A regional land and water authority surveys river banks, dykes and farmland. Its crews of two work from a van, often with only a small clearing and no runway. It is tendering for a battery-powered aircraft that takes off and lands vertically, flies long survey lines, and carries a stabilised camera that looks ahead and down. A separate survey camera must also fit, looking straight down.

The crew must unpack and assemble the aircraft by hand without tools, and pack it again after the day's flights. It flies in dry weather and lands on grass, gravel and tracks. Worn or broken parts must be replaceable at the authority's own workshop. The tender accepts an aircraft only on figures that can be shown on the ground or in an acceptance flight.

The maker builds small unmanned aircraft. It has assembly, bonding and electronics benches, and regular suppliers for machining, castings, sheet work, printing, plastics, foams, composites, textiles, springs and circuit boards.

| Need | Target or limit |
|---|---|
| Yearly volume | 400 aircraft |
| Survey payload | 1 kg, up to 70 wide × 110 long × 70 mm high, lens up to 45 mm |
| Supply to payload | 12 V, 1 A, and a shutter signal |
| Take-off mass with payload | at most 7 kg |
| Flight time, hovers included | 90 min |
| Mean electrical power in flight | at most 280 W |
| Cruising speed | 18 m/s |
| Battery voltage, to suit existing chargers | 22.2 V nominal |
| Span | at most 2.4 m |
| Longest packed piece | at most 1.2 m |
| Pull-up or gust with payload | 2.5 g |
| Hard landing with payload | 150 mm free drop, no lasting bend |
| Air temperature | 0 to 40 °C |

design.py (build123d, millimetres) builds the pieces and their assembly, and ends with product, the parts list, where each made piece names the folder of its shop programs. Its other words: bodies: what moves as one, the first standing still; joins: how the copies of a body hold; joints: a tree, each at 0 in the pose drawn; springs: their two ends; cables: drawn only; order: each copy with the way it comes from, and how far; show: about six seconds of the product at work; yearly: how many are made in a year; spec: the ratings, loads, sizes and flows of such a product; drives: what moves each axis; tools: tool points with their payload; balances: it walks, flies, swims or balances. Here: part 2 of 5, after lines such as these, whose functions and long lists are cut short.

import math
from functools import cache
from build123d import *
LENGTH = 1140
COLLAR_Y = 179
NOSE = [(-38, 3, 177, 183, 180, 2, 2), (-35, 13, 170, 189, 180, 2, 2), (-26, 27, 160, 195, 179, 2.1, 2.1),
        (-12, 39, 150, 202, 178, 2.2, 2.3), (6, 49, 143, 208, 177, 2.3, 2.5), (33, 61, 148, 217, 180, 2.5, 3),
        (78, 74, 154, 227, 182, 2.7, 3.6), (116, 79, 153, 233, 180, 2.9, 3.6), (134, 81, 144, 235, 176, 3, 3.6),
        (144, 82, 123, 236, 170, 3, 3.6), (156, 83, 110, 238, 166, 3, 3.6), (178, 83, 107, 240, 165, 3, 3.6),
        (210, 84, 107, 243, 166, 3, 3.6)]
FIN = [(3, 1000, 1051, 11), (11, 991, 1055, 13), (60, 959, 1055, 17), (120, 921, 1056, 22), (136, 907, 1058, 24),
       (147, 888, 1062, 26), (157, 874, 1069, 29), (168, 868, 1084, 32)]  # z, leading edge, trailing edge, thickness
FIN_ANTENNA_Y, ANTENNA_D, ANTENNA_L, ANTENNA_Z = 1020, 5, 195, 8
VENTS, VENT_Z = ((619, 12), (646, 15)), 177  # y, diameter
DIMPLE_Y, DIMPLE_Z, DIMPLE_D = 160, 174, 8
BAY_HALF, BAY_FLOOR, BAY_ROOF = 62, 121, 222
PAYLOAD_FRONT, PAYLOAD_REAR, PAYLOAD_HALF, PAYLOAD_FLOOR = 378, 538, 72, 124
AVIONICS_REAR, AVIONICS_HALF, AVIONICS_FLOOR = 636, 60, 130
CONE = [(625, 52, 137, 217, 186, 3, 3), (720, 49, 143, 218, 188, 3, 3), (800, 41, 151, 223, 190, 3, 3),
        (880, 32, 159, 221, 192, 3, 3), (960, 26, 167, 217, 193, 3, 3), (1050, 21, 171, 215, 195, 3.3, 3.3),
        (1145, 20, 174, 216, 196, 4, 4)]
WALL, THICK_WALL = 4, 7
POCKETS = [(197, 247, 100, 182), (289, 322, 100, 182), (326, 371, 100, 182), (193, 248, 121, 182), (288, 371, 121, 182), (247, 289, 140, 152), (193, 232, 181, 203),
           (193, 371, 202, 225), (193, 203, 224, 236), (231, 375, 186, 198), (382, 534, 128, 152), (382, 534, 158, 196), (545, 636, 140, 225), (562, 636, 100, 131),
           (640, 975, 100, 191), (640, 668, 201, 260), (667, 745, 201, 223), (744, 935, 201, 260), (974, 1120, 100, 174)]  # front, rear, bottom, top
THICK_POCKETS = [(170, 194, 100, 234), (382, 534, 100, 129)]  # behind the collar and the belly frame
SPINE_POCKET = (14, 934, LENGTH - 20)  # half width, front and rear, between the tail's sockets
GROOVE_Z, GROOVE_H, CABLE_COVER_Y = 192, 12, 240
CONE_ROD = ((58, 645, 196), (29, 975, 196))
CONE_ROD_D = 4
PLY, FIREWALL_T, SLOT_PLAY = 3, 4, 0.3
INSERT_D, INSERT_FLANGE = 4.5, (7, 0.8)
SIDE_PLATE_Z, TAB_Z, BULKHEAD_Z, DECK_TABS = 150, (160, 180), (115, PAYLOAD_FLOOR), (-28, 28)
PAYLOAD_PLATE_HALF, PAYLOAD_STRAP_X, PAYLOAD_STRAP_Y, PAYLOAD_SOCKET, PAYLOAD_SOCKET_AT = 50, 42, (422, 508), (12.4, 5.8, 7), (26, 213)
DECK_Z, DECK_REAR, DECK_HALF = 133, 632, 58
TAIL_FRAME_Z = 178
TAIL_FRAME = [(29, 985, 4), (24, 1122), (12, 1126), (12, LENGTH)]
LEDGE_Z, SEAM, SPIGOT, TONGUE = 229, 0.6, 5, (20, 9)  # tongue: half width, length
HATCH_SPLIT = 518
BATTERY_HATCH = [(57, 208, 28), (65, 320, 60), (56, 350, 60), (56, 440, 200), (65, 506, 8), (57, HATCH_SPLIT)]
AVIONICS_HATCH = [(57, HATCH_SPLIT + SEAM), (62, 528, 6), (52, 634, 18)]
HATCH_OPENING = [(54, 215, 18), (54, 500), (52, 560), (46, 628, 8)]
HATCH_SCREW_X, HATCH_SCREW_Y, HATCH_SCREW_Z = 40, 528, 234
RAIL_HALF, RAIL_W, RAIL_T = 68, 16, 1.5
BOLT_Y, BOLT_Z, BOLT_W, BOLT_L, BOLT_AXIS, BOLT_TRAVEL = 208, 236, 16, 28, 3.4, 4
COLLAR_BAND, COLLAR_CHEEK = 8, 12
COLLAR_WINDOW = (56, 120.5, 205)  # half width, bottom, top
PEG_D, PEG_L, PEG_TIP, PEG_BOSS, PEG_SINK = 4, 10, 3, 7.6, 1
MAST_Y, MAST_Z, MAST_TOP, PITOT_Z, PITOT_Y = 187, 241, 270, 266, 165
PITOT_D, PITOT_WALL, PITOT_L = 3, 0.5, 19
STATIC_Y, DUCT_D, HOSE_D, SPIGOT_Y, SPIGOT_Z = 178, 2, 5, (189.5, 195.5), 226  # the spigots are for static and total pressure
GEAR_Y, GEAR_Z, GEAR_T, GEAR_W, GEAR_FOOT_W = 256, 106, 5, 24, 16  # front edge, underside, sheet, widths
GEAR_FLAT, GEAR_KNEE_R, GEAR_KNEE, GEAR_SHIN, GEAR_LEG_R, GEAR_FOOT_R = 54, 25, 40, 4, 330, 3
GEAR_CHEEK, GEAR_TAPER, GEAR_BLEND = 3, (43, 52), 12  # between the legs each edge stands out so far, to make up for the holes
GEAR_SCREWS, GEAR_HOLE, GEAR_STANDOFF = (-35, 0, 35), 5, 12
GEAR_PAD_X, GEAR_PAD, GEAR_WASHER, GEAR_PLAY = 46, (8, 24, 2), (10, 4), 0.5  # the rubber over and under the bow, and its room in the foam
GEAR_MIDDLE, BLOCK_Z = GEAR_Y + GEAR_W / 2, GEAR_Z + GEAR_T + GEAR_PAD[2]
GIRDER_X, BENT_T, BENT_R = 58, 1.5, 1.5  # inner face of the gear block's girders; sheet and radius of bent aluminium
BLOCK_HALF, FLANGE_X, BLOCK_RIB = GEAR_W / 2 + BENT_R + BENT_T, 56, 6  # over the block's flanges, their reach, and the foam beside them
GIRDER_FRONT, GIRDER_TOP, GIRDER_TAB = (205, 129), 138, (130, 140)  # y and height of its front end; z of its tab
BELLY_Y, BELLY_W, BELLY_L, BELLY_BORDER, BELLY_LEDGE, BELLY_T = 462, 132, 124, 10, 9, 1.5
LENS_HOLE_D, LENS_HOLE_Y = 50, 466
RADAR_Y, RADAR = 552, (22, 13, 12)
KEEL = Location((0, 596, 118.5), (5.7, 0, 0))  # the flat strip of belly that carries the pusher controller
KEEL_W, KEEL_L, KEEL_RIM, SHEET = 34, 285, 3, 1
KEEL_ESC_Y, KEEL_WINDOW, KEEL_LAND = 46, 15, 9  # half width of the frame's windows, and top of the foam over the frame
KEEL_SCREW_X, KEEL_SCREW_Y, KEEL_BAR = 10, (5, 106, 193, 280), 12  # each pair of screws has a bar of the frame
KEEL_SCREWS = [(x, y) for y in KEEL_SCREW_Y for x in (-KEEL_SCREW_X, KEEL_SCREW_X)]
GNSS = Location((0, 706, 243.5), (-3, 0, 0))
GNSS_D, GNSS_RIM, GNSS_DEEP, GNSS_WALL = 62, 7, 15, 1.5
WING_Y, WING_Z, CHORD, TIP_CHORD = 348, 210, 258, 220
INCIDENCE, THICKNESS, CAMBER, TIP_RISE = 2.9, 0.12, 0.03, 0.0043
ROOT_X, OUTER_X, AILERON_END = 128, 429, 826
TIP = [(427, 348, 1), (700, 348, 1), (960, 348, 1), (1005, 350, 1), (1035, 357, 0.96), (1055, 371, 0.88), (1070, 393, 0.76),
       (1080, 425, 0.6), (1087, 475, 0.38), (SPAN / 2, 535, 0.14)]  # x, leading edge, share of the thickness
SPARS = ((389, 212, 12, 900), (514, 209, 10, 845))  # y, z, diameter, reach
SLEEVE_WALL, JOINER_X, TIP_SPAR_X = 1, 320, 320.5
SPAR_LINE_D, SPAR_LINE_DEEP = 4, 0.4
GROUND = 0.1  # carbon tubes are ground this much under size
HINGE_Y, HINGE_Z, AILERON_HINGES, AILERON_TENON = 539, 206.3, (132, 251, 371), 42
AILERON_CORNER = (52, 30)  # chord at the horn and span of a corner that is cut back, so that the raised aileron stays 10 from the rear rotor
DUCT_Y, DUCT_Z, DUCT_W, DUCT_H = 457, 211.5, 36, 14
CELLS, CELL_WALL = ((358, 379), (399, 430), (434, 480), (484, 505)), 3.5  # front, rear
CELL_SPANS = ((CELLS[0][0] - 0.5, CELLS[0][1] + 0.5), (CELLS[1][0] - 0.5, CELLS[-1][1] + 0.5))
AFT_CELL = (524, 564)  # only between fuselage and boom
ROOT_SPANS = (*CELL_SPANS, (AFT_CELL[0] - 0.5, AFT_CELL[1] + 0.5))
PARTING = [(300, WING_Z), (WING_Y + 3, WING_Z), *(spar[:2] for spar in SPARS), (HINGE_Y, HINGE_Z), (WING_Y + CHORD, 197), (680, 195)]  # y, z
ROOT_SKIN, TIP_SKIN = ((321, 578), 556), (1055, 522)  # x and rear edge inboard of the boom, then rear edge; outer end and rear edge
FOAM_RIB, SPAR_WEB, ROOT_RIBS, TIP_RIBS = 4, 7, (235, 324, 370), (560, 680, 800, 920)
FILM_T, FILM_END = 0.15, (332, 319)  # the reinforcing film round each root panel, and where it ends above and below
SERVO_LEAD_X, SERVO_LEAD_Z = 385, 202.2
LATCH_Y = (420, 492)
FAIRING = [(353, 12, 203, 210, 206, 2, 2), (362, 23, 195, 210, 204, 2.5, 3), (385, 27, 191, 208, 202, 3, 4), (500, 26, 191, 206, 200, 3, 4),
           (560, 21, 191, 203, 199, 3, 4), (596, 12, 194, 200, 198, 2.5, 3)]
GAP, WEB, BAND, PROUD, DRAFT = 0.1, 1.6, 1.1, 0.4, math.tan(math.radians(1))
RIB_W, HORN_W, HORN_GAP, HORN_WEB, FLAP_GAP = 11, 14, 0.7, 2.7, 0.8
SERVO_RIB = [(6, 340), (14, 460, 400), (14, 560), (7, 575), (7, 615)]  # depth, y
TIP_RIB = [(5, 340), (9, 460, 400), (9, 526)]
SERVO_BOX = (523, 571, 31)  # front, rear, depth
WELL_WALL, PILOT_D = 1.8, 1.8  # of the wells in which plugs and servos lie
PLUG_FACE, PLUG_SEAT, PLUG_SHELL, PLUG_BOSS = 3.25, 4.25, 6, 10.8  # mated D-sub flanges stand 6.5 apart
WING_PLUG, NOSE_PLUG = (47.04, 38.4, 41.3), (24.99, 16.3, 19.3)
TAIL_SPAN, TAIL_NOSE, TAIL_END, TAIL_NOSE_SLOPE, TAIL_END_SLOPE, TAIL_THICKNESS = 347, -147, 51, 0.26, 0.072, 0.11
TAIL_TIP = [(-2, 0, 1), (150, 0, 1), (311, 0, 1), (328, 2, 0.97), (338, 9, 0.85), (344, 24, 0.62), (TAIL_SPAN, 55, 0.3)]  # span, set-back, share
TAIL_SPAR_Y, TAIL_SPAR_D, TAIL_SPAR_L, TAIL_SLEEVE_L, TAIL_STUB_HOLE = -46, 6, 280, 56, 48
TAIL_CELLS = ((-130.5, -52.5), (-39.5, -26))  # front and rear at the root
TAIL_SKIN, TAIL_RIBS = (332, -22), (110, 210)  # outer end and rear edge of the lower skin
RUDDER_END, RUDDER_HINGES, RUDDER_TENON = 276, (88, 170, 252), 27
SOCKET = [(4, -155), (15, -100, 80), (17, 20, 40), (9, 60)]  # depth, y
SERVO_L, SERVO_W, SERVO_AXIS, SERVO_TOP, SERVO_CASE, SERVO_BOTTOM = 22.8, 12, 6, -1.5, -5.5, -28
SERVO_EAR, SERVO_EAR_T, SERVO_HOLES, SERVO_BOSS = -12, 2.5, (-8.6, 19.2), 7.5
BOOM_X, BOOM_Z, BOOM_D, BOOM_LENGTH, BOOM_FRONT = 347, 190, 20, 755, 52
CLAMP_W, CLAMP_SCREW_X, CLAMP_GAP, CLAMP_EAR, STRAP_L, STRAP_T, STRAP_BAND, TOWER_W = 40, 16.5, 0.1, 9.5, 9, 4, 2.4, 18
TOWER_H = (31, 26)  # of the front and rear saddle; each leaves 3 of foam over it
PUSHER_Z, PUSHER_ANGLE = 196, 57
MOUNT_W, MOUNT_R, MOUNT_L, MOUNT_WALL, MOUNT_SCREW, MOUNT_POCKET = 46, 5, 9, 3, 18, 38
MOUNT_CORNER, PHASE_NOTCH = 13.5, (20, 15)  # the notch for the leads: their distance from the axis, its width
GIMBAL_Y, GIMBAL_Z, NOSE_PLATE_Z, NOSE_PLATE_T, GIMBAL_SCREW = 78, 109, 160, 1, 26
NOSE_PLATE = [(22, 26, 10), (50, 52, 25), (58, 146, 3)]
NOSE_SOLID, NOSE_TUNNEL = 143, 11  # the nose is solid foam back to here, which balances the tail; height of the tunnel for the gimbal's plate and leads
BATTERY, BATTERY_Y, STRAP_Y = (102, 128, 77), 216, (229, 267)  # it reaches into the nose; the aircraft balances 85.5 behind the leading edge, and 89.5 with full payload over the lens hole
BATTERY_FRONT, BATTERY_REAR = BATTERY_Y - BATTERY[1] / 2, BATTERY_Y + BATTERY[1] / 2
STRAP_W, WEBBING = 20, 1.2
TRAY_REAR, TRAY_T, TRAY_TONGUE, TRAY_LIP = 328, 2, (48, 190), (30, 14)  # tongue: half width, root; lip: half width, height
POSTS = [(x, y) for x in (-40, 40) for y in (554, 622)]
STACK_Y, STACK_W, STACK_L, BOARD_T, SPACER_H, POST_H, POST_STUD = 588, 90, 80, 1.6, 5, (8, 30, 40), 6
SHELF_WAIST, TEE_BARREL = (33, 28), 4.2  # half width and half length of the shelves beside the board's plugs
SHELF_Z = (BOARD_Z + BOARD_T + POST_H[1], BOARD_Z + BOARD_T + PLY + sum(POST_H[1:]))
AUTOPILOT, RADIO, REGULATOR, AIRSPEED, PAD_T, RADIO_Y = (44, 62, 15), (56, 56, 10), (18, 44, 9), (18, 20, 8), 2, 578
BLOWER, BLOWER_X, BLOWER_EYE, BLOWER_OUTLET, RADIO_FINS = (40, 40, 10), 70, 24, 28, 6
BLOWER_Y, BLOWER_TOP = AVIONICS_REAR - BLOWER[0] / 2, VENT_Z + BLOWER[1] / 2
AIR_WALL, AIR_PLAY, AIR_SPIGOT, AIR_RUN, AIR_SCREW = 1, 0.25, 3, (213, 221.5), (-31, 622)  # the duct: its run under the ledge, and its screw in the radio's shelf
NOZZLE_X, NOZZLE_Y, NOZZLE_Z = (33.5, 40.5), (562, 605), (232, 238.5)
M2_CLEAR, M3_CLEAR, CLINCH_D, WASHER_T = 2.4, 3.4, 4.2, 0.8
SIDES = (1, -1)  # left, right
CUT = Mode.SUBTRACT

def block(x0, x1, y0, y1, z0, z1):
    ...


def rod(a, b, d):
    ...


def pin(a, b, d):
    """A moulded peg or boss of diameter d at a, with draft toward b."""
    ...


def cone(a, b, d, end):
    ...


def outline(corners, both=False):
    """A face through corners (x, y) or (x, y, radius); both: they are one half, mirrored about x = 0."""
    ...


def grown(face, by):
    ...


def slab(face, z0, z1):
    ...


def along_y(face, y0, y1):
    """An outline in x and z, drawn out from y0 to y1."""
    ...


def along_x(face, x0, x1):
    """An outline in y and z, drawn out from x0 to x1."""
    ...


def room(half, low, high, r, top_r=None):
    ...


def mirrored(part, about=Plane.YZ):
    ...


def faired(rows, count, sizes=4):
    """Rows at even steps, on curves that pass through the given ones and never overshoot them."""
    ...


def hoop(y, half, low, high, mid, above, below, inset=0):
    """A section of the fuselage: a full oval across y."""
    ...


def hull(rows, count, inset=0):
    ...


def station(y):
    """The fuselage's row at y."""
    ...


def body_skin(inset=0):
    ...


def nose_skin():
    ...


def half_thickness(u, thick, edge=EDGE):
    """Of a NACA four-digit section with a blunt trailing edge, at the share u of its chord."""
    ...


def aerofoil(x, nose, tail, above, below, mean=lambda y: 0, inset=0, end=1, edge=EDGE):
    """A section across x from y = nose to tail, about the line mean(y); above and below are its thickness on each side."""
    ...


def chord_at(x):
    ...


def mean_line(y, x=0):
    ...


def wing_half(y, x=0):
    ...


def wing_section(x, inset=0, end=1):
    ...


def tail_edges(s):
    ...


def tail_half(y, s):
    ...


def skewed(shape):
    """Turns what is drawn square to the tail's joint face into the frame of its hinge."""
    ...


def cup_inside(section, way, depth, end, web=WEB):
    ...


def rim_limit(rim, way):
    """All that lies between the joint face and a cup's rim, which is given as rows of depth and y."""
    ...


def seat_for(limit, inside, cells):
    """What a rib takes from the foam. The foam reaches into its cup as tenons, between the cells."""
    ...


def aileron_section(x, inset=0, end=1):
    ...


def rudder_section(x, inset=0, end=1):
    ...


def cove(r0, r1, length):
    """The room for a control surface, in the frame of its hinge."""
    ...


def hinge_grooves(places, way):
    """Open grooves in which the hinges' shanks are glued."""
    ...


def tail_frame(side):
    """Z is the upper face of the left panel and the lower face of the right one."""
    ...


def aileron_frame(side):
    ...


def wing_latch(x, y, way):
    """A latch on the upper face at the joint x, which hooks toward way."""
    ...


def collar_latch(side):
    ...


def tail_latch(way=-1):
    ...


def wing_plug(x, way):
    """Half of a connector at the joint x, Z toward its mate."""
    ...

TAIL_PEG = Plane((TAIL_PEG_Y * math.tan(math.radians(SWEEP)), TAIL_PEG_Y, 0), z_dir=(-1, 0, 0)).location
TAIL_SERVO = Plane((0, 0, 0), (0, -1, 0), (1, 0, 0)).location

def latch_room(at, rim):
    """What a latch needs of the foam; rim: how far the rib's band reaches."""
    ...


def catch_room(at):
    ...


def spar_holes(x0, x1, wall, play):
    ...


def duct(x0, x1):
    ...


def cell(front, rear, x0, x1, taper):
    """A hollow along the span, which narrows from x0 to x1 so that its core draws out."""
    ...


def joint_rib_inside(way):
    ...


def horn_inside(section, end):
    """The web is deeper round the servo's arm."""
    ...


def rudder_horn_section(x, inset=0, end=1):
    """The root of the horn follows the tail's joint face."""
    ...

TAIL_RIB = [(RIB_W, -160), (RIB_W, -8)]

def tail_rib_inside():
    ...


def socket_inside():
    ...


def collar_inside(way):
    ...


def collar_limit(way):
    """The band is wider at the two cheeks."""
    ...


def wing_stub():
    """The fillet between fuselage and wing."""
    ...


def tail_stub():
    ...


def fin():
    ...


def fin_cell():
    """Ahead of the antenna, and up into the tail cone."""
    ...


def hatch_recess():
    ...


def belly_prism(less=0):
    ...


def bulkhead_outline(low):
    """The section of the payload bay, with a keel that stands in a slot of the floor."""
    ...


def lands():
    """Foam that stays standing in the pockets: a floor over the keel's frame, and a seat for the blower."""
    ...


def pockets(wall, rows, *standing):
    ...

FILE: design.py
def keel_outline(rim=0):
    return room(KEEL_W / 2 + rim, -rim, KEEL_L + rim, 4 + rim, 4 + rim)


def keel_windows():
    """Front and rear of each window between the bars of the keel's frame."""
    return [(front + KEEL_BAR / 2, rear - KEEL_BAR / 2) for front, rear in zip(KEEL_SCREW_Y, KEEL_SCREW_Y[1:])]


def fuselage_rooms():
    """Bays, grooves and slots, all open toward the middle, so that the frame can be laid in."""
    rod_a, rod_b = CONE_ROD
    front, rear, girder, ribs = PAYLOAD_FRONT - PLY, PAYLOAD_REAR + PLY, GIRDER_X + BENT_T, BLOCK_HALF + BLOCK_RIB
    vent_y, vent_d = VENTS[0]
    return [
        along_y(room(BAY_HALF, BAY_FLOOR, BAY_ROOF, 0.5, 14), COLLAR_Y, front + 1).cut(block(girder, 70, GEAR_MIDDLE - ribs, GEAR_MIDDLE + ribs, 100, GIRDER_TOP + 2)),
        along_y(room(PAYLOAD_HALF, PAYLOAD_FLOOR, BAY_ROOF, 12), front, rear),
        block(-1, PAYLOAD_PLATE_HALF, front, rear, PAYLOAD_FLOOR - PLY, PAYLOAD_FLOOR + 1),
        block(-1, PAYLOAD_HALF + PLY, front, rear, SIDE_PLATE_Z, BAY_ROOF),
        along_y(bulkhead_outline(BULKHEAD_Z[0]), front, PAYLOAD_FRONT), along_y(bulkhead_outline(BULKHEAD_Z[1]), PAYLOAD_REAR, rear),
        along_y(room(AVIONICS_HALF, AVIONICS_FLOOR, BAY_ROOF, 14, 8), rear - 1, AVIONICS_REAR),
        block(-1, PAYLOAD_HALF - 2, rear - 1, rear + 30, 142, 204),
        block(-1, DECK_HALF, rear - 1, DECK_REAR, DECK_Z, DECK_Z + PLY), block(-1, 50, rear + 6, rear + 20, DECK_Z - 4.5, DECK_Z),
        hull(CONE, 10), block(-1, *SPINE_POCKET, 205, 260) & body_skin(WALL), fin_cell(), *pockets(WALL, POCKETS, *lands()), *pockets(THICK_WALL, THICK_POCKETS),
        cone((BLOWER_X - 1, vent_y, VENT_Z), (BLOWER_X + 6, vent_y, VENT_Z), BLOWER_EYE + 2, vent_d),
        rod(rod_a, rod_b, CONE_ROD_D + 0.1),
        slab(outline([(-1, rod_a[1]), rod_a[:2], rod_b[:2], (-1, rod_b[1])]), rod_a[2] - CONE_ROD_D / 2, rod_a[2] + CONE_ROD_D / 2),
        slab(outline(TAIL_FRAME, both=True), TAIL_FRAME_Z, TAIL_FRAME_Z + PLY),
        along_y(room(MOUNT_SCREW + 4, PUSHER_Z - MOUNT_SCREW - 4, PUSHER_Z + MOUNT_SCREW + 4, 3.9, 3.9), LENGTH - 13, LENGTH),
        block(-1, PHASE_NOTCH[1] / 2, LENGTH - 45, LENGTH, PUSHER_Z, PUSHER_Z + PHASE_NOTCH[0] + 2.5),
        rod((0, FIN_ANTENNA_Y, ANTENNA_Z), (0, FIN_ANTENNA_Y, 190), ANTENNA_D + 0.1),
        block(-1, RAIL_HALF, HATCH_SCREW_Y - RAIL_W / 2, HATCH_SCREW_Y + RAIL_W / 2, LEDGE_Z - RAIL_T, LEDGE_Z),
    ]


def fuselage_openings():
    """What passes through the skin across the middle."""
    bow, keel = GEAR_W / 2 + GEAR_CHEEK + GEAR_PLAY, KEEL_WINDOW + 0.5
    return [
        slab(grown(hatch_recess(), SEAM), LEDGE_Z, 270), slab(outline(HATCH_OPENING, both=True), 210, LEDGE_Z + 1),
        block(-1, 90, GEAR_MIDDLE - bow, GEAR_MIDDLE + bow, 95, BLOCK_Z),
        block(-1, GIRDER_X + BENT_T, GEAR_MIDDLE - BLOCK_HALF - GAP, GEAR_MIDDLE + BLOCK_HALF + GAP, GEAR_Z, BAY_FLOOR + 1),
        belly_prism(BELLY_BORDER),
        block(-1, RADAR[0] / 2, RADAR_Y - RADAR[1] / 2, RADAR_Y + RADAR[1] / 2, 100, AVIONICS_FLOOR + 1),
        KEEL * slab(keel_outline(KEEL_RIM + GAP), -8, SHEET + PLY), KEEL * block(-1, keel, *keel_windows()[0], 0, 22),  # open only over the controller and its plugs
        *(KEEL * block(-1, keel, y - KEEL_BAR / 2, y + KEEL_BAR / 2, 0, SHEET + PLY + 1.5) for y in KEEL_SCREW_Y),  # for the nuts' flanges
        GNSS * rod((0, 0, -GNSS_RIM), (0, 0, 8), GNSS_D + 0.1), GNSS * rod((0, 0, -GNSS_DEEP), (0, 0, 0), GNSS_D - 10),
        GNSS * rod((0, 0, -32), (0, 0, 0), 8),
        block(-1, 17, COLLAR_Y, BOLT_Y, MAST_Z, 260), slab(room(3, SPIGOT_Y[0] - 2.5, SPIGOT_Y[1] + 3, 2.9, 2.9), 215, 250),
        block(-1, 2.5, MAST_Y + 16, BOLT_Y, BOLT_Z + 1, 250),
        block(-1, 6, LENGTH - 16, LENGTH - 8, 160, 180),  # drain
    ]


def wing_root_seat():
    """What the wing's rib, its latches, the plug and the spars take from the stub."""
    at = Pos(ROOT_X)
    return [at * seat_for(block(-RIB_W, 5, 330, 620, 180, 245), joint_rib_inside(-1), ROOT_SPANS),
            *spar_holes(0, ROOT_X, SLEEVE_WALL, 0), duct(60, ROOT_X), *(cell(front, rear, ROOT_X, PAYLOAD_HALF + 14, 0.8) for front, rear in (*CELLS, AFT_CELL)),
            *(s for y in LATCH_Y for s in latch_room(wing_latch(ROOT_X, y, 1), RIB_W)),
            *(wing_plug(ROOT_X, 1) * block(x - 4, x + 4, -3, 3, -PLUG_BOSS - 3, 0) for x in (-WING_PLUG[0] / 2, WING_PLUG[0] / 2))]  # for the points of the socket's screws


def tail_servo_room():
    return tail_frame(1) * TAIL_SERVO * block(SERVO_HOLES[0] - 3.5, SERVO_HOLES[1] + 3.5, -SERVO_W / 2 - 0.4, SERVO_W / 2 + 0.4, -42, 0)


def tail_root_seat():
    """What the tail's socket, servo and latch take from the stub."""
    seat = skewed(rim_limit(SOCKET, -1) & block(-30, 5, -170, 70, -13.5, 13.5)).cut(socket_inside())
    return [tail_frame(1) * seat, tail_servo_room(), tail_frame(1) * catch_room(tail_latch())]


def tail_root_holes():
    """For the tail's sleeve and peg; they lie aslant of the mould's pull, and are drilled afterwards. Mouth, way, diameter and depth."""
    frame = tail_frame(1)
    way = (frame * Pos(-1, 0, 0)).position - frame.position
    return [((frame * Pos(0, TAIL_SPAR_Y)).position, way, TAIL_SPAR_D + 2 * SLEEVE_WALL, TAIL_STUB_HOLE), ((frame * TAIL_PEG).position, way, 8.5, PEG_L + 1)]


@cache
def fuselage_outside():
    """The left half before it is hollowed: the body with its blends, and the seats for what caps it."""
    with BuildPart() as half:
        add(body_skin())
        for blend in (wing_stub(), tail_stub(), fin()):
            add(blend)
        add(block(0, 200, COLLAR_Y + WEB, LENGTH - FIREWALL_T, 0, 300), mode=Mode.INTERSECT)
        add(collar_limit(1).cut(collar_inside(1)), mode=CUT)
        add(belly_prism(-GAP).cut(body_skin(2 * BELLY_T - PROUD)), mode=CUT)
        for seat in (*wing_root_seat(), *tail_root_seat(), catch_room(collar_latch(1))):
            add(seat, mode=CUT)
        add([rod((40, y, VENT_Z), (100, y, VENT_Z), d) for y, d in VENTS], mode=CUT)
    return half.part


@cache
def make_left_fuselage():
    with BuildPart() as half:
        add(fuselage_outside())
        for hollow in (*fuselage_rooms(), *fuselage_openings()):
            add(hollow, mode=CUT)
        add([rod(at, at + way * depth, d) for at, way, d, depth in tail_root_holes()], mode=CUT)
    return half.part


def make_right_fuselage():
    return mirrored(make_left_fuselage())


def gimbal_opening():
    with BuildSketch() as sketch:
        with Locations((0, GIMBAL_Y + 5)):
            RectangleRounded(100, 90, 36)
    return slab(sketch.sketch.face(), 100, NOSE_PLATE_Z + 1)


def nose_rooms():
    """The front of the nose and the chin under the gimbal's plate stay solid."""
    inside = Solid.make_loft([hoop(*row, THICK_WALL) for row in faired(NOSE, 40) if row[0] > GIMBAL_Y])
    foam = along_x(outline([(-50, 90), (-50, 260), (NOSE_SOLID, 260), (NOSE_SOLID, NOSE_PLATE_Z + 1), (BATTERY_FRONT + 6, NOSE_PLATE_Z + 1), (BATTERY_FRONT + 6, BAY_FLOOR),
                            (220, BAY_FLOOR), (220, 90)]), -100, 100)
    latch, lip = latch_room(collar_latch(1), COLLAR_CHEEK)[0].bounding_box(), BATTERY_FRONT - TRAY_T - 0.5
    return [inside.cut(foam), slab(outline(NOSE_PLATE, both=True), NOSE_PLATE_Z, NOSE_PLATE_Z + NOSE_TUNNEL),
            along_y(room(BATTERY[0] / 2 + 1.5, *COLLAR_WINDOW[1:], 4, 6), BATTERY_FRONT - 0.5, COLLAR_Y),
            along_x(outline([(lip, BAY_FLOOR + TRAY_LIP[1] + 1), (lip, COLLAR_WINDOW[1], 2 * TRAY_T), (COLLAR_Y, COLLAR_WINDOW[1]), (COLLAR_Y, BAY_FLOOR + TRAY_LIP[1] + 1)]), -1, TRAY_LIP[0] + 1),
            block(-1, latch.max.X - 0.8, latch.min.Y, COLLAR_Y, latch.min.Z, latch.max.Z)]


@cache
def nose_outside():
    with BuildPart() as half:
        add(nose_skin())
        add(block(0, 100, -50, COLLAR_Y - WEB, 0, 300), mode=Mode.INTERSECT)
        add(collar_limit(-1).cut(collar_inside(-1)), mode=CUT)
        add(latch_room(collar_latch(1), COLLAR_CHEEK)[1], mode=CUT)
        with Locations((station(COLLAR_Y)[1] + 1.5, DIMPLE_Y, DIMPLE_Z + 4)):
            Sphere(DIMPLE_D / 2, mode=CUT)
    return half.part


@cache
def make_left_nose():
    with BuildPart() as half:
        add(nose_outside())
        for hollow in (*nose_rooms(), gimbal_opening()):
            add(hollow, mode=CUT)
    return half.part


def make_right_nose():
    return mirrored(make_left_nose())


def battery_hatch_pocket(more=0):
    return slab(room(49 + more, BOLT_Y + BOLT_L + 4 - more, HATCH_SPLIT - 20 + more, 6, 6), LEDGE_Z - SPIGOT - 1, 270) & body_skin(WALL - more)


def avionics_hatch_pocket(more=0):
    plan = [(HATCH_SCREW_X - 10 + more, HATCH_SPLIT + 5 - more, 3), (HATCH_SCREW_X - 10 + more, RADIO_Y - 30 - more), (41 + more, RADIO_Y - 30 - more, 3), (41 + more, 622 + more, 6)]
    return slab(outline(plan, both=True), LEDGE_Z - SPIGOT - 1, 270) & body_skin(WALL - more)


def make_battery_hatch():
    """A spigot locates it, a tongue hooks under the rail behind, and a sprung bolt holds its front."""
    with BuildPart() as hatch:
        add(body_skin())
        add(slab(outline(BATTERY_HATCH, both=True), LEDGE_Z, 270), mode=Mode.INTERSECT)
        add(slab(room(HATCH_OPENING[0][0] - 1, HATCH_OPENING[0][1] + 2, HATCH_SPLIT - 4, 19, 4), LEDGE_Z - SPIGOT, LEDGE_Z))
        add(slab(room(TONGUE[0], HATCH_SPLIT - 16, HATCH_SPLIT + TONGUE[1], 4, 4), LEDGE_Z - SPIGOT - 4, LEDGE_Z))
        add(block(-30, 30, HATCH_SPLIT, HATCH_SPLIT + 20, LEDGE_Z - RAIL_T - 0.1, LEDGE_Z), mode=CUT)
        add(battery_hatch_pocket(), mode=CUT)
        add(block(-BOLT_W / 2, BOLT_W / 2, BOLT_Y - 2, BOLT_Y + BOLT_L, BOLT_Z, 260), mode=CUT)
    return hatch.part


def make_avionics_hatch():
    with BuildPart() as hatch:
        add(body_skin())
        add(slab(outline(AVIONICS_HATCH, both=True), LEDGE_Z, 270), mode=Mode.INTERSECT)
        add(slab(outline([(50.5, HATCH_SCREW_Y + 16, 4), (45, 626.5, 8)], both=True), LEDGE_Z - SPIGOT, LEDGE_Z))
        add(avionics_hatch_pocket(), mode=CUT)
        with Locations(*[(x, HATCH_SCREW_Y, 260) for x in (-HATCH_SCREW_X, HATCH_SCREW_X)]):
            CounterBoreHole(3.05, 4.7, 260 - HATCH_SCREW_Z)
    return hatch.part


# ---------------------------------------------------------------- wing and tail, moulded in foam and glued round their carbon tubes

def saddle_outline(height):
    """Seen along the boom, round its axis, without the boom's seat: two ears, and a tower for the spar."""
    return outline([(CLAMP_W / 2, CLAMP_GAP), (CLAMP_W / 2, CLAMP_EAR, 1), (TOWER_W / 2, CLAMP_EAR + 2, 3.5), (TOWER_W / 2, height, 1.5)], both=True)


def saddle_length(d):
    return d + 2 * SLEEVE_WALL + 4

def lining(x, nose, tail, thick, mean, end, wall):
    """The inside of a panel's skins across x, from just behind the leading edge to the share end of the chord."""
    def point(y, way):
        def face(y):
            return mean(y) + way * half_thickness((y - nose) / (tail - nose), thick)
        return Vector(x, y, face(y) - way * wall * math.hypot(1, face(y + 0.5) - face(y - 0.5)))

    front, rear = nose + 2.2 * wall, nose + end * (tail - nose)
    top, bottom = ([point(front + (rear - front) * (k / 10) ** 1.6, way) for k in range(11)][::way] for way in (1, -1))
    return Wire([Edge.make_spline(top, parameters=list(range(11))), Edge.make_line(top[-1], bottom[0]),
                 Edge.make_spline(bottom, parameters=list(range(11))), Edge.make_line(bottom[-1], top[0])])


def foam_wall(middle, thick, z):
    """The section of a web or rib inside a panel, with draft from the parting at z toward both skins."""
    return Pos(middle, z) * outline([(thick / 2 + 0.7, -20), (thick / 2, 0), (thick / 2 + 0.7, 20)], both=True)


def end_walls(x0, x1, spans):
    """The foam that carries a panel's tenons."""
    return block(x0, x1, -200, 650, -30, 250).cut(*(block(x0, x1, front, rear, -30, 250) for front, rear in spans)).solids()


def spar_line(y, x0, x1):
    """The shallow line that marks a spar on the wing's underside."""
    return rod(*((x, y, mean_line(y, x) - wing_half(y, x) + SPAR_LINE_DEEP - SPAR_LINE_D / 2) for x in (x0, x1)), SPAR_LINE_D)


def under_parting(plan):
    return along_x(outline([*PARTING, (PARTING[-1][0], 150), (PARTING[0][0], 150)]), 100, 1100) & slab(outline(plan), 150, 250)


def root_lining(wall=CELL_WALL):
    return Solid.extrude(Face(lining(ROOT_X, WING_Y, WING_Y + CHORD, THICKNESS * CHORD, mean_line, 0.865, wall)), (OUTER_X - ROOT_X, 0, 0))


def root_skin_room():
    (x, inboard), outboard = ROOT_SKIN
    return under_parting([(ROOT_X, 330), (OUTER_X, 330), (OUTER_X, outboard), (x, outboard), (x, inboard), (ROOT_X, inboard)])


def root_hollow():
    """Between a web at each spar, three ribs, and the seats of the boom and its saddles."""
    (x, _), rear = ROOT_SKIN
    lead = block(SERVO_LEAD_X - 6, SERVO_LEAD_X + 6, 500, 530, 190, SPARS[1][1])  # the servo's lead passes under the rear spar
    walls = [*end_walls(ROOT_X - 1, ROOT_X + RIB_W + 4, ROOT_SPANS), *end_walls(OUTER_X - 20, OUTER_X + 1, CELL_SPANS),
             *(along_x(foam_wall(y, SPAR_WEB, z), ROOT_X, OUTER_X).cut(lead) for y, z, *_ in SPARS),
             *(along_y(foam_wall(x, FOAM_RIB, WING_Z), 330, 620).cut(duct(x - 5, x + 5)) for x in ROOT_RIBS),
             block(x - FOAM_RIB, OUTER_X, rear - FOAM_RIB, 620, 180, 240), rod((BOOM_X, 340, BOOM_Z), (BOOM_X, 620, BOOM_Z), BOOM_D + 0.4 + 2 * CELL_WALL),
             *(block(*ROOT_RIBS[1:], y - saddle_length(d) / 2 - CELL_WALL, y + saddle_length(d) / 2 + CELL_WALL, 180, 240) for y, _, d, _ in SPARS)]
    with BuildPart() as hollow:
        add(root_lining())
        for wall in walls:
            add(wall, mode=CUT)
    return hollow.part


@cache
def root_shells():
    """Panel and skin as they are glued together."""
    front, rear, depth = SERVO_BOX
    with BuildPart() as panel:
        extrude(Face(wing_section(ROOT_X + WEB)), OUTER_X - ROOT_X - 2 * WEB, dir=(1, 0, 0))
        add([spar_line(y, ROOT_X, OUTER_X) for y, *_ in SPARS], mode=CUT)
        add(Pos(BOOM_X) * hull(FAIRING, 14))
        add(Pos(ROOT_X) * seat_for(block(-5, RIB_W, 330, 620, 180, 245), joint_rib_inside(1), ROOT_SPANS), mode=CUT)
        add(Pos(OUTER_X) * seat_for(rim_limit(SERVO_RIB, -1), cup_inside(wing_section, -1, 16, 0.97), CELL_SPANS), mode=CUT)
        add(block(OUTER_X - depth, OUTER_X, front - 0.5, rear + 0.5, 180, 240), mode=CUT)
        add(block(OUTER_X - 16, OUTER_X, front - 7, front, 180, 240), mode=CUT)
        add(rod((BOOM_X, 340, BOOM_Z), (BOOM_X, 620, BOOM_Z), BOOM_D + 0.4), mode=CUT)
        add(Pos(BOOM_X) * slab(outline([(2, 584), (8, 596), (8, 615)], both=True), 180, 220), mode=CUT)
        add(root_hollow(), mode=CUT)
        add(spar_holes(ROOT_X, OUTER_X, SLEEVE_WALL, 0), mode=CUT)
        add([Pos(BOOM_X, y, BOOM_Z) * along_y(saddle_outline(height), -saddle_length(d) / 2, saddle_length(d) / 2) for (y, _, d, _), height in zip(SPARS, TOWER_H)], mode=CUT)
        add(block(BOOM_X - 8, BOOM_X + 8, DUCT_Y - 16, DUCT_Y + 16, BOOM_Z, WING_Z), mode=CUT)  # down to the slot in the boom
    return panel.part


@cache
def make_left_root_panel():
    with BuildPart() as panel:
        add(root_shells())
        add(root_skin_room(), mode=CUT)
    return panel.part


def make_right_root_panel():
    return mirrored(make_left_root_panel())


@cache
def make_left_root_skin():
    """It goes on over the ears of the saddles."""
    with BuildPart() as skin:
        add(root_shells())
        add(root_skin_room(), mode=Mode.INTERSECT)
        for y, _, d, _ in SPARS:
            with Locations((BOOM_X, y, WING_Z)):
                Box(CLAMP_W + 2 * GAP, saddle_length(d) + 2 * GAP, 60, mode=CUT)
    return skin.part


def make_right_root_skin():
    return mirrored(make_left_root_skin())


@cache
def make_left_root_film():
    """Its fibres lie at 45 degrees to the span, and make the panel a stiff tube between the root and the boom."""
    start, (above, below) = ROOT_X + RIB_W + 2 * GAP, FILM_END
    with BuildPart() as film:
        extrude(Face(wing_section(start, -FILM_T)), above - start, dir=(1, 0, 0))
        extrude(Face(wing_section(start)), above - start, dir=(1, 0, 0), mode=CUT)
        add(under_parting([(below, 330), (OUTER_X, 330), (OUTER_X, 620), (below, 620)]), mode=CUT)
    return film.part


def make_right_root_film():
    return mirrored(make_left_root_film())


def aileron_cove():
    return aileron_frame(1) * cove(wing_half(HINGE_Y), wing_half(HINGE_Y, AILERON_END), AILERON_END - OUTER_X)


def tip_lining(wall=CELL_WALL):
    return Solid.make_loft([lining(x, nose, WING_Y + chord_at(x), THICKNESS * chord_at(x) * share, lambda y: mean_line(y, x), 0.76, wall)
                            for x, nose, share in faired(TIP, 40, 2) if x < TIP_SKIN[0] + 12])


def tip_skin_room():
    end, rear = TIP_SKIN
    return under_parting([*((x, nose + 10) for x, nose, _ in TIP if x <= end), (end, rear), (TIP[0][0], rear)])


def tip_hollow():
    """Between the main spar's web, the rear spar and four ribs."""
    main, rear = SPARS
    with BuildPart() as hollow:
        add(tip_lining())
        add(block(OUTER_X, TIP_SKIN[0] - 6, 330, rear[0] - 2.5, 180, 240), mode=Mode.INTERSECT)
        for wall in (*end_walls(OUTER_X - 1, OUTER_X + RIB_W + 2, CELL_SPANS), along_x(foam_wall(main[0], SPAR_WEB, main[1]), OUTER_X, TIP_RIBS[-1]),
                     *(along_y(foam_wall(x, FOAM_RIB, WING_Z), 330, 620) for x in TIP_RIBS)):
            add(wall, mode=CUT)
    return hollow.part


@cache
def tip_shells():
    with BuildPart() as panel:
        add(Solid.make_loft([aerofoil(x, nose, WING_Y + chord_at(x), *[THICKNESS * chord_at(x) * share] * 2, lambda y: mean_line(y, x))
                             for x, nose, share in faired(TIP, 40, 2)]))
        split(bisect_by=Plane.YZ.offset(OUTER_X + WEB))
        add([spar_line(y, OUTER_X, reach) for y, _, _, reach in SPARS], mode=CUT)
        add(Pos(OUTER_X) * seat_for(rim_limit(TIP_RIB, 1), joint_rib_inside(1), CELL_SPANS), mode=CUT)
        add(aileron_cove(), mode=CUT)
        add(block(OUTER_X, OUTER_X + HORN_W + FLAP_GAP, TIP_RIB[-1][1], 560, 180, 240), mode=CUT)
        add(tip_hollow(), mode=CUT)
        add([rod((OUTER_X, y, z), (reach + 0.5, y, z), d) for y, z, d, reach in SPARS], mode=CUT)
        add([aileron_frame(1) * groove for groove in hinge_grooves(AILERON_HINGES, 1)], mode=CUT)
    return panel.part


@cache
def make_left_tip_panel():
    with BuildPart() as panel:
        add(tip_shells())
        add(tip_skin_room(), mode=CUT)
    return panel.part


def make_right_tip_panel():
    return mirrored(make_left_tip_panel())


@cache
def make_left_tip_skin():
    with BuildPart() as skin:
        add(tip_shells())
        add(tip_skin_room(), mode=Mode.INTERSECT)
    return skin.part


def make_right_tip_skin():
    return mirrored(make_left_tip_skin())


def make_flap(section, horn_section, length, end, tenon, hinges, way):
    """An aileron or ruddervator, with a tenon for its horn and a slot for each hinge's knuckle."""
    with BuildPart() as flap:
        add(Solid.make_loft([horn_section(HORN_W), section(length)], ruled=True))
        add(horn_inside(horn_section, end) & block(7.5, 20, -20, tenon, -20, 20))
        add([block(x - 3, x + 3, -15, 3.2, -15, 15) for x in hinges], mode=CUT)
        add(hinge_grooves(hinges, way), mode=CUT)
    return flap.part


@cache
def make_left_aileron():
    chord, span = AILERON_CORNER
    with BuildPart() as aileron:
        add(make_flap(aileron_section, aileron_section, AILERON_END - OUTER_X, 0.77, AILERON_TENON, AILERON_HINGES, 1))
        add(slab(outline([(0, chord), (HORN_W + 1, chord), (span, WING_Y + CHORD - HINGE_Y), (0, WING_Y + CHORD - HINGE_Y)]), -20, 20), mode=CUT)
    return aileron.part


def make_right_aileron():
    return mirrored(make_left_aileron())


def rudder_cove():
    return cove(tail_half(0, 0), tail_half(0, RUDDER_END), RUDDER_END)


def tail_lining(wall=CELL_WALL):
    return skewed(Solid.make_loft([lining(s, *tail_edges(s), TAIL_THICKNESS * (tail_edges(s)[1] - tail_edges(s)[0]), lambda y: 0, 0.68, wall)
                                   for s in (-2, TAIL_SKIN[0] - 10)], ruled=True))


def tail_skin_room():
    end, rear = TAIL_SKIN
    return skewed(block(-20, end, -200, 100, -30, 0)) & block(-50, 400, -200, rear, -30, 0)


def tail_hollow():
    with BuildPart() as hollow:
        add(tail_lining())
        add(block(-50, 400, TAIL_CELLS[-1][1], 100, -20, 20), mode=CUT)
        walls = [*(wall & skewed(block(-20, RIB_W + 4, -200, 100, -20, 20)) for wall in end_walls(-40, 40, TAIL_CELLS)),
                 along_x(foam_wall(TAIL_SPAR_Y, SPAR_WEB - 3, 0), 0, TAIL_SPAR_L + FOAM_RIB), *(along_y(foam_wall(s, FOAM_RIB, 0), -200, 0) for s in TAIL_RIBS)]
        for wall in walls:
            add(wall, mode=CUT)
    return hollow.part


@cache
def tail_shells():
    sections = []
    for s, back, share in faired(TAIL_TIP, 30, 2):
        nose, tail = tail_edges(s)
        sections.append(skewed(aerofoil(s, nose + back, tail, *[TAIL_THICKNESS * (tail - nose) * share] * 2)))
    with BuildPart() as panel:
        add(Solid.make_loft(sections))
        for way in (1, -1):  # the lines that mark the spar
            add(rod(*((s, TAIL_SPAR_Y, way * (tail_half(TAIL_SPAR_Y, s + 4) - SPAR_LINE_DEEP + SPAR_LINE_D / 2)) for s in (0, TAIL_SPAR_L)), SPAR_LINE_D), mode=CUT)
        add(seat_for(skewed(rim_limit(TAIL_RIB, 1)), tail_rib_inside(), TAIL_CELLS), mode=CUT)
        add(rudder_cove(), mode=CUT)
        add(skewed(block(-5, HORN_W + FLAP_GAP, TAIL_RIB[-1][1] - 0.1, 20, -20, 20)), mode=CUT)
        add(tail_hollow(), mode=CUT)
        add([rod((-20, TAIL_SPAR_Y, 0), (TAIL_SPAR_L + 0.5, TAIL_SPAR_Y, 0), TAIL_SPAR_D), *hinge_grooves(RUDDER_HINGES, -1)], mode=CUT)
    return panel.part


@cache
def make_left_tail_panel():
    with BuildPart() as panel:
        add(tail_shells())
        add(tail_skin_room(), mode=CUT)
    return panel.part


def make_right_tail_panel():
    return mirrored(make_left_tail_panel(), Plane.XY)


@cache
def make_left_tail_skin():
    with BuildPart() as skin:
        add(tail_shells())
        add(tail_skin_room(), mode=Mode.INTERSECT)
    return skin.part


def make_right_tail_skin():
    return mirrored(make_left_tail_skin(), Plane.XY)


@cache
def make_left_ruddervator():
    return make_flap(rudder_section, rudder_horn_section, RUDDER_END, 0.86, RUDDER_TENON, RUDDER_HINGES, -1)


def make_right_ruddervator():
    return mirrored(make_left_ruddervator(), Plane.XY)


# ---------------------------------------------------------------- covers and fittings on the skin

def belly_screws():
    """Where the cover's two screws bear."""
    reach = BELLY_L / 2 - BELLY_BORDER - BELLY_LEDGE / 2
    return [(0, y, round(station(y)[2] - PROUD - 0.6, 1)) for y in (BELLY_Y - reach, BELLY_Y + reach)]


def make_belly_frame():
    with BuildPart() as frame:
        add(body_skin(-PROUD))
        add(belly_prism(), mode=Mode.INTERSECT)
        add(body_skin(2 * BELLY_T - PROUD), mode=CUT)
        add(belly_prism(BELLY_BORDER).cut(body_skin(BELLY_T - PROUD)), mode=CUT)
        add(belly_prism(BELLY_BORDER + BELLY_LEDGE), mode=CUT)
        for x, y, z in belly_screws():
            add(pin((x, y, z + 2.8), (x, y, z + 10), 5.4))
            add(rod((x, y, z), (x, y, z + 11), PILOT_D), mode=CUT)
    return frame.part


def make_belly_cover():
    with BuildPart() as cover:
        add(body_skin(-PROUD))
        add(belly_prism(BELLY_BORDER + 0.3), mode=Mode.INTERSECT)
        add(body_skin(BELLY_T - PROUD - 0.05), mode=CUT)
        add(rod((0, LENS_HOLE_Y, 95), (0, LENS_HOLE_Y, 130), LENS_HOLE_D), mode=CUT)  # for a survey camera's lens
        for x, y, z in belly_screws():
            add(rod((x, y, z), (x, y, z + 1.3), 6.5))
            add(rod((x, y, z - 1), (x, y, z + 5), M2_CLEAR), mode=CUT)
    return cover.part


def make_antenna_cover():
    with BuildPart() as cover:
        with BuildSketch(Plane.XY.offset(-GNSS_RIM)):
            Circle(GNSS_D / 2)
        extrude(amount=GNSS_RIM, taper=1)
        fillet(cover.edges().group_by(Axis.Z)[-1], 2.4)
        with BuildSketch(Plane.XY.offset(-GNSS_RIM)):
            Circle(GNSS_D / 2 - GNSS_WALL)
        extrude(amount=GNSS_RIM - GNSS_WALL, taper=1, mode=CUT)
        fillet(cover.edges().filter_by_position(Axis.Z, -GNSS_WALL - 0.01, -GNSS_WALL + 0.01), 0.9)
    return cover.part


def make_pitot_mast():
    """Its foot reaches aft over the hatch's bolt. Two holes in the head take the static pressure, and each pressure has its duct and barbed spigot."""
    head, tube_end = MAST_TOP - PITOT_Z, PITOT_Y + PITOT_L
    with BuildPart() as mast:
        add(slab(room(15, COLLAR_Y + 0.3, BOLT_Y - 0.7, 8, 8), MAST_Z, MAST_Z + 2.5))
        for y, z, length, width in ((MAST_Y + 2, MAST_Z + 1.5, 18, 10), (MAST_Y - 1, 254, 13, 7.5), (MAST_Y - 5, PITOT_Z, 11, 7)):
            with BuildSketch(Plane.XY.offset(z)):
                with Locations((0, y)):
                    Ellipse(width / 2, length / 2)
        loft()
        with BuildSketch(Plane.XY.offset(PITOT_Z)):
            add(outline([(0, PITOT_Y + 5), (2.8, PITOT_Y + 5), (head, PITOT_Y + 10), (head, MAST_Y + 1.5, 3.9), (0, MAST_Y + 1.5)]))
        revolve(axis=Axis((0, 0, PITOT_Z), (0, 1, 0)))
        add(block(-20, 20, COLLAR_Y, COLLAR_Y + COLLAR_BAND + 0.3, MAST_Z, MAST_Z + 0.8), mode=CUT)  # clears the collar
        for y, top in zip(SPIGOT_Y, ((0, STATIC_Y + 1.5, PITOT_Z - 1.5), (0, tube_end + 0.6, PITOT_Z))):
            add([rod((0, y, SPIGOT_Z + 2), (0, y, MAST_Z + 1), 3.8), cone((0, y, SPIGOT_Z + 3), (0, y, SPIGOT_Z), 4.5, 3.6)])
            add(rod((0, y, SPIGOT_Z), (0, y, MAST_Z + 1.5), DUCT_D), mode=CUT)
            add(rod((0, y, MAST_Z + 0.6), top, DUCT_D - 0.2), mode=CUT)
        add(rod((0, PITOT_Y, PITOT_Z), (0, tube_end, PITOT_Z), PITOT_D + 0.1), mode=CUT)
        add(rod((0, tube_end, PITOT_Z), (0, tube_end + 1.8, PITOT_Z), PITOT_D - 0.6), mode=CUT)
        add(rod((0, STATIC_Y - 1.5, PITOT_Z), (0, STATIC_Y + 2.5, PITOT_Z), PITOT_D + 2), mode=CUT)  # the ring round the tube
        add(rod((-5, STATIC_Y - 0.5, PITOT_Z + 0.6), (5, STATIC_Y - 0.5, PITOT_Z + 0.6), 1.2), mode=CUT)
    return mast.part


def tube(d, wall, length):
    with BuildPart() as part:
        with BuildSketch():
            Circle(d / 2)
            if wall:
                Circle(d / 2 - wall, mode=CUT)
        extrude(amount=length)
    return part.part


def make_pitot_tube():
    return tube(PITOT_D, PITOT_WALL, PITOT_L)


def make_fin_skid():
    z, front, rear, _ = FIN[0]
    with BuildPart() as skid:
        with BuildSketch():
            with Locations((0, (front + rear) / 2 + 2)):
                SlotOverall(rear - front - 8, 8, rotation=90)
        extrude(amount=z)
        fillet(skid.edges().group_by(Axis.Z)[0], 2)
    return skid.part


def make_keel_frame():
    """It is glued into the belly, and carries the nuts for the keel plate."""
    with BuildPart() as frame:
        with BuildSketch(Plane.XY.offset(SHEET)):
            add(keel_outline(KEEL_RIM))
            for front, rear in keel_windows():
                add(room(KEEL_WINDOW, front, rear, 2, 2), mode=CUT)
            with Locations(*KEEL_SCREWS):
                Circle(TEE_BARREL / 2, mode=CUT)
        extrude(amount=PLY)
    return frame.part


def make_keel_plate():
    with BuildPart() as plate:
        with BuildSketch():
            add(keel_outline())
            with Locations((0, KEEL_ESC_Y)):
                RectangleRounded(24, 60, 2, mode=CUT)
            with Locations(*KEEL_SCREWS):
                Circle(M3_CLEAR / 2, mode=CUT)
        extrude(amount=SHEET)
    return plate.part


def gear_leg():
    """The angle through which each leg curves below its knee, so that the foot stands on the ground."""
    knee = math.radians(GEAR_KNEE)
    height = GEAR_Z - GEAR_KNEE_R * (1 - math.cos(knee)) - GEAR_SHIN * math.sin(knee)
    return math.degrees(math.acos(math.cos(knee) - height / GEAR_LEG_R)) - GEAR_KNEE


def gear_middle():
    """The bow's flat, round its middle."""
    wide, narrow = GEAR_W / 2 + GEAR_CHEEK, GEAR_W / 2
    half = [(GEAR_TAPER[0], wide, GEAR_BLEND), (GEAR_TAPER[1], narrow, GEAR_BLEND), (GEAR_FLAT, narrow)]
    return outline([*((x, -y, *r) for x, y, *r in half), *half[::-1]], both=True)


def make_gear_bow():
    """It rocks on two pads, so that its whole length is the spring. A drop of 150 with payload gives 430 N and 47 N m a leg."""
    with BuildPart() as bow:
        with BuildSketch(Plane.XZ.offset(-GEAR_Y)):
            with BuildLine():
                faces = []
                for t in (0, GEAR_T):
                    flat = Line((0, GEAR_Z + t), (GEAR_FLAT, GEAR_Z + t))
                    knee = JernArc(flat @ 1, flat % 1, GEAR_KNEE_R + t, -GEAR_KNEE)
                    shin = Line(knee @ 1, knee @ 1 + (knee % 1) * GEAR_SHIN)
                    faces.append((flat, JernArc(shin @ 1, shin % 1, GEAR_LEG_R + t, -gear_leg())))
                Line(faces[0][0] @ 0, faces[1][0] @ 0)
                Line(faces[0][1] @ 1, faces[1][1] @ 1)
            make_face()
        extrude(amount=-GEAR_W)
        top, foot = (Vector(p.X, GEAR_Y, p.Y) for p in (faces[0][1] @ 0, faces[0][1] @ 1))
        length, narrower = (foot - top).length, GEAR_W - GEAR_FOOT_W
        leg = Plane(top, foot - top, (foot - top).cross(Vector(0, 1, 0)))
        add(leg.location * slab(outline([(0, GEAR_W), (length * 1.1, GEAR_W - narrower * 1.1), (length * 1.1, GEAR_W + 5), (0, GEAR_W + 5)]), -20, 20), mode=CUT)
        fillet(bow.edges().filter_by(lambda edge: edge.length < GEAR_T + 0.1).sort_by(Axis.Z)[:2], GEAR_FOOT_R)
        mirror(about=Plane.YZ)
        add(slab(Pos(0, GEAR_MIDDLE) * gear_middle(), GEAR_Z, GEAR_Z + GEAR_T))
        with Locations(*[(x, GEAR_MIDDLE, GEAR_Z + GEAR_T) for x in GEAR_SCREWS]):
            Hole(GEAR_HOLE / 2, GEAR_T)
    return bow.part


def make_gear_pad():
    with BuildPart() as pad:
        with BuildSketch():
            RectangleRounded(*GEAR_PAD[:2], 1)
        extrude(amount=GEAR_PAD[2])
    return pad.part


# ---------------------------------------------------------------- the frame inside, cut from plywood and sheet

def make_side_plate():
    front, rear = PAYLOAD_FRONT - PLY, PAYLOAD_REAR + PLY
    with BuildPart() as plate:
        with BuildSketch(Plane.YZ):
            add(outline([(front, SIDE_PLATE_Z), (rear, SIDE_PLATE_Z), (rear, BAY_ROOF), (front, BAY_ROOF)]))
            with Locations((front, sum(TAB_Z) / 2), (rear, sum(TAB_Z) / 2)):
                Rectangle(2 * PLY, TAB_Z[1] - TAB_Z[0] + SLOT_PLAY, mode=CUT)
            for y, z, d, _ in SPARS:
                with Locations((y, z)):
                    Circle(d / 2 + SLEEVE_WALL + (SLOT_PLAY - GROUND) / 2, mode=CUT)
            with Locations((DUCT_Y, DUCT_Z - 1)):
                RectangleRounded(DUCT_W + 2, DUCT_H, 4, mode=CUT)
            with Locations(((front + rear) / 2, 177)):
                with GridLocations(48, 0, 3, 1):
                    RectangleRounded(38, 34, 8, mode=CUT)
        extrude(amount=PLY)
    return plate.part


def bulkhead_face(low):
    with BuildSketch() as sketch:
        add(bulkhead_outline(low))
        with Locations((0, sum(TAB_Z) / 2)):
            Rectangle(2 * (PAYLOAD_HALF + PLY), TAB_Z[1] - TAB_Z[0])
    return sketch.sketch


def make_front_bulkhead():
    with BuildPart() as bulkhead:
        with BuildSketch(Plane.XZ.offset(-PAYLOAD_FRONT)):
            add(bulkhead_face(BULKHEAD_Z[0]))
            add(outline([(PAYLOAD_PLATE_HALF, PAYLOAD_FLOOR - PLY), (GIRDER_X, GIRDER_TAB[0] - 2), (GIRDER_X, COLLAR_WINDOW[2], 6)], both=True), mode=CUT)
            with Locations((0, sum(GIRDER_TAB) / 2)):
                Rectangle(2 * (GIRDER_X + BENT_T), GIRDER_TAB[1] - GIRDER_TAB[0] + SLOT_PLAY, mode=CUT)
            with Locations((0, GROOVE_Z)):
                with GridLocations(2 * (BAY_HALF + 3), 0, 2, 1):
                    SlotOverall(12, 7, rotation=90, mode=CUT)
        extrude(amount=PLY)
    return bulkhead.part


def make_rear_bulkhead():
    with BuildPart() as bulkhead:
        with BuildSketch(Plane.XZ.offset(-PAYLOAD_REAR - PLY)):
            add(bulkhead_face(BULKHEAD_Z[1]))
            add(room(36, 146, 205, 8, 8), mode=CUT)
            with Locations((-56, 173), (56, 173)):
                RectangleRounded(24, 60, 4, mode=CUT)
            with Locations(PAYLOAD_SOCKET_AT):
                Rectangle(PAYLOAD_SOCKET[0] + GAP, PAYLOAD_SOCKET[1] + GAP, mode=CUT)
            with Locations(*[(x, DECK_Z + PLY / 2) for x in DECK_TABS]):
                Rectangle(16 + SLOT_PLAY, PLY + SLOT_PLAY, mode=CUT)
        extrude(amount=PLY)
    return bulkhead.part


def make_lower_deck():
    front = PAYLOAD_REAR + PLY
    with BuildPart() as deck:
        with BuildSketch(Plane.XY.offset(DECK_Z)):
            add(outline([(6, 552, 3), (6, front), (DECK_HALF, front), (DECK_HALF, DECK_REAR), (18, DECK_REAR), (18, 598, 5)], both=True))
            with Locations(*[(x, front) for x in DECK_TABS]):
                Rectangle(16, 2 * PLY)
            with Locations(*POSTS):
                Circle(TEE_BARREL / 2, mode=CUT)
            with Locations((-24, 575), (24, 575)):
                RectangleRounded(36, 24, 6, mode=CUT)
        extrude(amount=PLY)
    return deck.part


def post_holes():
    return [(x, y - STACK_Y) for x, y in POSTS]


def make_payload_plate():
    """It lies on the front bulkhead's sill and under the rear one's keel. The lens locates a camera, and two straps or a quarter-inch screw hold it."""
    with BuildPart() as plate:
        with BuildSketch(Plane.XY.offset(PAYLOAD_FLOOR - PLY)):
            add(room(PAYLOAD_PLATE_HALF - GAP, PAYLOAD_FRONT - PLY, PAYLOAD_REAR + PLY, 1, 1))
            with Locations((0, LENS_HOLE_Y)):
                Circle(LENS_HOLE_D / 2 + 1, mode=CUT)
                with GridLocations(76, 0, 2, 1):
                    SlotOverall(44, 6.6, rotation=90, mode=CUT)
            with Locations(*[(side * PAYLOAD_STRAP_X, y) for side in SIDES for y in PAYLOAD_STRAP_Y]):
                RectangleRounded(4, STRAP_W + 2, 0.8, mode=CUT)
            with Locations((0, PAYLOAD_FRONT + 18)):
                SlotOverall(70, 18, mode=CUT)
        extrude(amount=PLY)
    return plate.part


def shelf_face():
    """Waisted, so that the board's plugs are reached from above."""
    with BuildSketch() as sketch:
        RectangleRounded(STACK_W, STACK_L, 5)
        with GridLocations(2 * SHELF_WAIST[0] + 30, 0, 2, 1):
            RectangleRounded(30, 2 * SHELF_WAIST[1], 3, mode=CUT)
        with Locations(*post_holes()):
            Circle(M3_CLEAR / 2, mode=CUT)
    return sketch.sketch


def make_shelf():
    with BuildPart() as shelf:
        with BuildSketch():
            add(shelf_face())
            with GridLocations(28, 14, 2, 5):
                SlotOverall(22, 6, mode=CUT)
        extrude(amount=PLY)
    return shelf.part


def make_radio_shelf():
    """Open over the flight controller's servo rail."""
    with BuildPart() as shelf:
        with BuildSketch():
            add(shelf_face())
            with Locations((0, STACK_L / 2)):
                RectangleRounded(52, 2 * (STACK_Y + STACK_L / 2 - RADIO_Y - RADIO[1] / 2), 4, mode=CUT)
            with Locations((0, RADIO_Y - STACK_Y)):
                RectangleRounded(40, 36, 6, mode=CUT)
            with Locations((AIR_SCREW[0], AIR_SCREW[1] - STACK_Y)):
                Circle(M2_CLEAR / 2, mode=CUT)
        extrude(amount=PLY)
    return shelf.part


def make_air_duct():
    """It stands in the blower's outlet, runs in under the hatch's ledge, and rises through the waist of the radio's shelf to a nozzle beside the fins."""
    outer, inner, (low, high) = -BLOWER_X, BLOWER[2] - BLOWER_X, AIR_RUN
    (near, far), front = (-x for x in NOZZLE_X), BLOWER_Y - BLOWER[0] / 2
    rear, shelf = front + BLOWER_OUTLET, SHELF_Z[1]
    section = outline([(outer, BLOWER_TOP), (outer, high, 8), (far, high), (far, NOZZLE_Z[1], 5), (near, NOZZLE_Z[1]), (near, low, 5), (inner, low), (inner, BLOWER_TOP)])
    plan = outline([(outer, front), (inner, front), (far, NOZZLE_Y[0]), (near, NOZZLE_Y[0]), (near, NOZZLE_Y[1]), (far, NOZZLE_Y[1]), (inner, rear), (outer, rear)])
    spigot = grown(outline([(outer, front), (inner, front), (inner, rear), (outer, rear)]), -AIR_WALL - AIR_PLAY)
    with BuildPart() as duct:
        add(along_y(section, NOZZLE_Y[0] - 1, rear + 1) & slab(plan, BLOWER_TOP - 1, NOZZLE_Z[1] + 1))
        add(slab(spigot, BLOWER_TOP - AIR_SPIGOT, BLOWER_TOP))
        with BuildSketch(Plane.XY.offset(low)):  # the arm for its screw
            SlotCenterPoint((Vector(AIR_SCREW) + Vector(far + 1, NOZZLE_Y[1] - 3)) / 2, AIR_SCREW, 5.6)
        extrude(amount=shelf - low)
        add(along_y(grown(section, -AIR_WALL), NOZZLE_Y[0], rear) & slab(grown(plan, -AIR_WALL), BLOWER_TOP, NOZZLE_Z[1]), mode=CUT)
        add(slab(grown(spigot, -0.8), BLOWER_TOP - AIR_SPIGOT, BLOWER_TOP + 2 * AIR_WALL), mode=CUT)
        add(block(near - 2 * AIR_WALL, near, NOZZLE_Y[0] + AIR_WALL, NOZZLE_Y[1] - AIR_WALL, NOZZLE_Z[0], NOZZLE_Z[1] - AIR_WALL), mode=CUT)
        add(rod((*AIR_SCREW, low), (*AIR_SCREW, shelf), PILOT_D), mode=CUT)
    return duct.part


def make_damping_pad():
    with BuildPart() as pad:
        with BuildSketch():
            RectangleRounded(AUTOPILOT[0] - 4, AUTOPILOT[1] - 6, 4)
        extrude(amount=PAD_T)
    return pad.part


def sleeve_slot(side):
    """Where a tail sleeve passes through the tail frame: the slot's place and its length."""
    at = tail_frame(side) * Pos(0, TAIL_SPAR_Y)
    way = (at * Pos(1, 0, 0)).position - at.position
    middle = at.position + way * ((TAIL_FRAME_Z + PLY / 2 - at.position.Z) / way.Z)
    length = (TAIL_SPAR_D + 2 * SLEEVE_WALL + PLY * math.hypot(way.X, way.Y)) / way.Z + SLOT_PLAY
    return Location((middle.X, middle.Y), math.degrees(math.atan2(way.Y, way.X))), length


def make_tail_frame():
    with BuildPart() as frame:
        with BuildSketch(Plane.XY.offset(TAIL_FRAME_Z)):
            add(outline(TAIL_FRAME, both=True))
            with Locations((0, FIN_ANTENNA_Y)):
                Circle(ANTENNA_D / 2 + 0.1, mode=CUT)
            for at, length in map(sleeve_slot, SIDES):
                with Locations(at):
                    SlotOverall(length, TAIL_SPAR_D + 2 * SLEEVE_WALL + SLOT_PLAY - GROUND, mode=CUT)
            for y, length in ((1002, 20), (1063, 34), (1101, 34)):
                with Locations((-10, y), (10, y)):
                    SlotOverall(length, 12, rotation=90, mode=CUT)
        extrude(amount=PLY)
    return frame.part


def make_firewall():
    with BuildPart() as wall:
        with BuildSketch(Plane.XZ.offset(-LENGTH)):
            with Locations((0, PUSHER_Z)):
                RectangleRounded(MOUNT_W + 6, MOUNT_W + 5, 10)
                with GridLocations(2 * MOUNT_SCREW, 2 * MOUNT_SCREW, 2, 2):
                    Circle((INSERT_D + SLOT_PLAY) / 2, mode=CUT)
            add(outline([(10, TAIL_FRAME_Z + 1), (10, PUSHER_Z + 12), (PHASE_NOTCH[1] / 2, PUSHER_Z + PHASE_NOTCH[0] + 2.5, 1.5)], both=True), mode=CUT)
            with Locations((0, TAIL_FRAME_Z + PLY / 2)):
                Rectangle(2 * TAIL_FRAME[-1][0] + SLOT_PLAY, PLY + SLOT_PLAY, mode=CUT)
        extrude(amount=FIREWALL_T)
    return wall.part

def girder_corners():
    """y and z, from the stem that rises off the floor, forward, over the top, and aft to the tab in the front bulkhead."""
    low, rear = BLOCK_Z + BENT_T + BENT_R, GEAR_Y + GEAR_W
    return [(GEAR_Y, low), (GEAR_Y, BAY_FLOOR), (GIRDER_FRONT[0], BAY_FLOOR, 2), (*GIRDER_FRONT, 2), (GEAR_Y, GIRDER_TOP), (rear, GIRDER_TOP),
            (PAYLOAD_FRONT, GIRDER_TAB[1]), (PAYLOAD_FRONT, GIRDER_TAB[0]), (PAYLOAD_FRONT - 10, GIRDER_TAB[0]), (TRAY_REAR, BAY_FLOOR), (rear, BAY_FLOOR), (rear, low)]
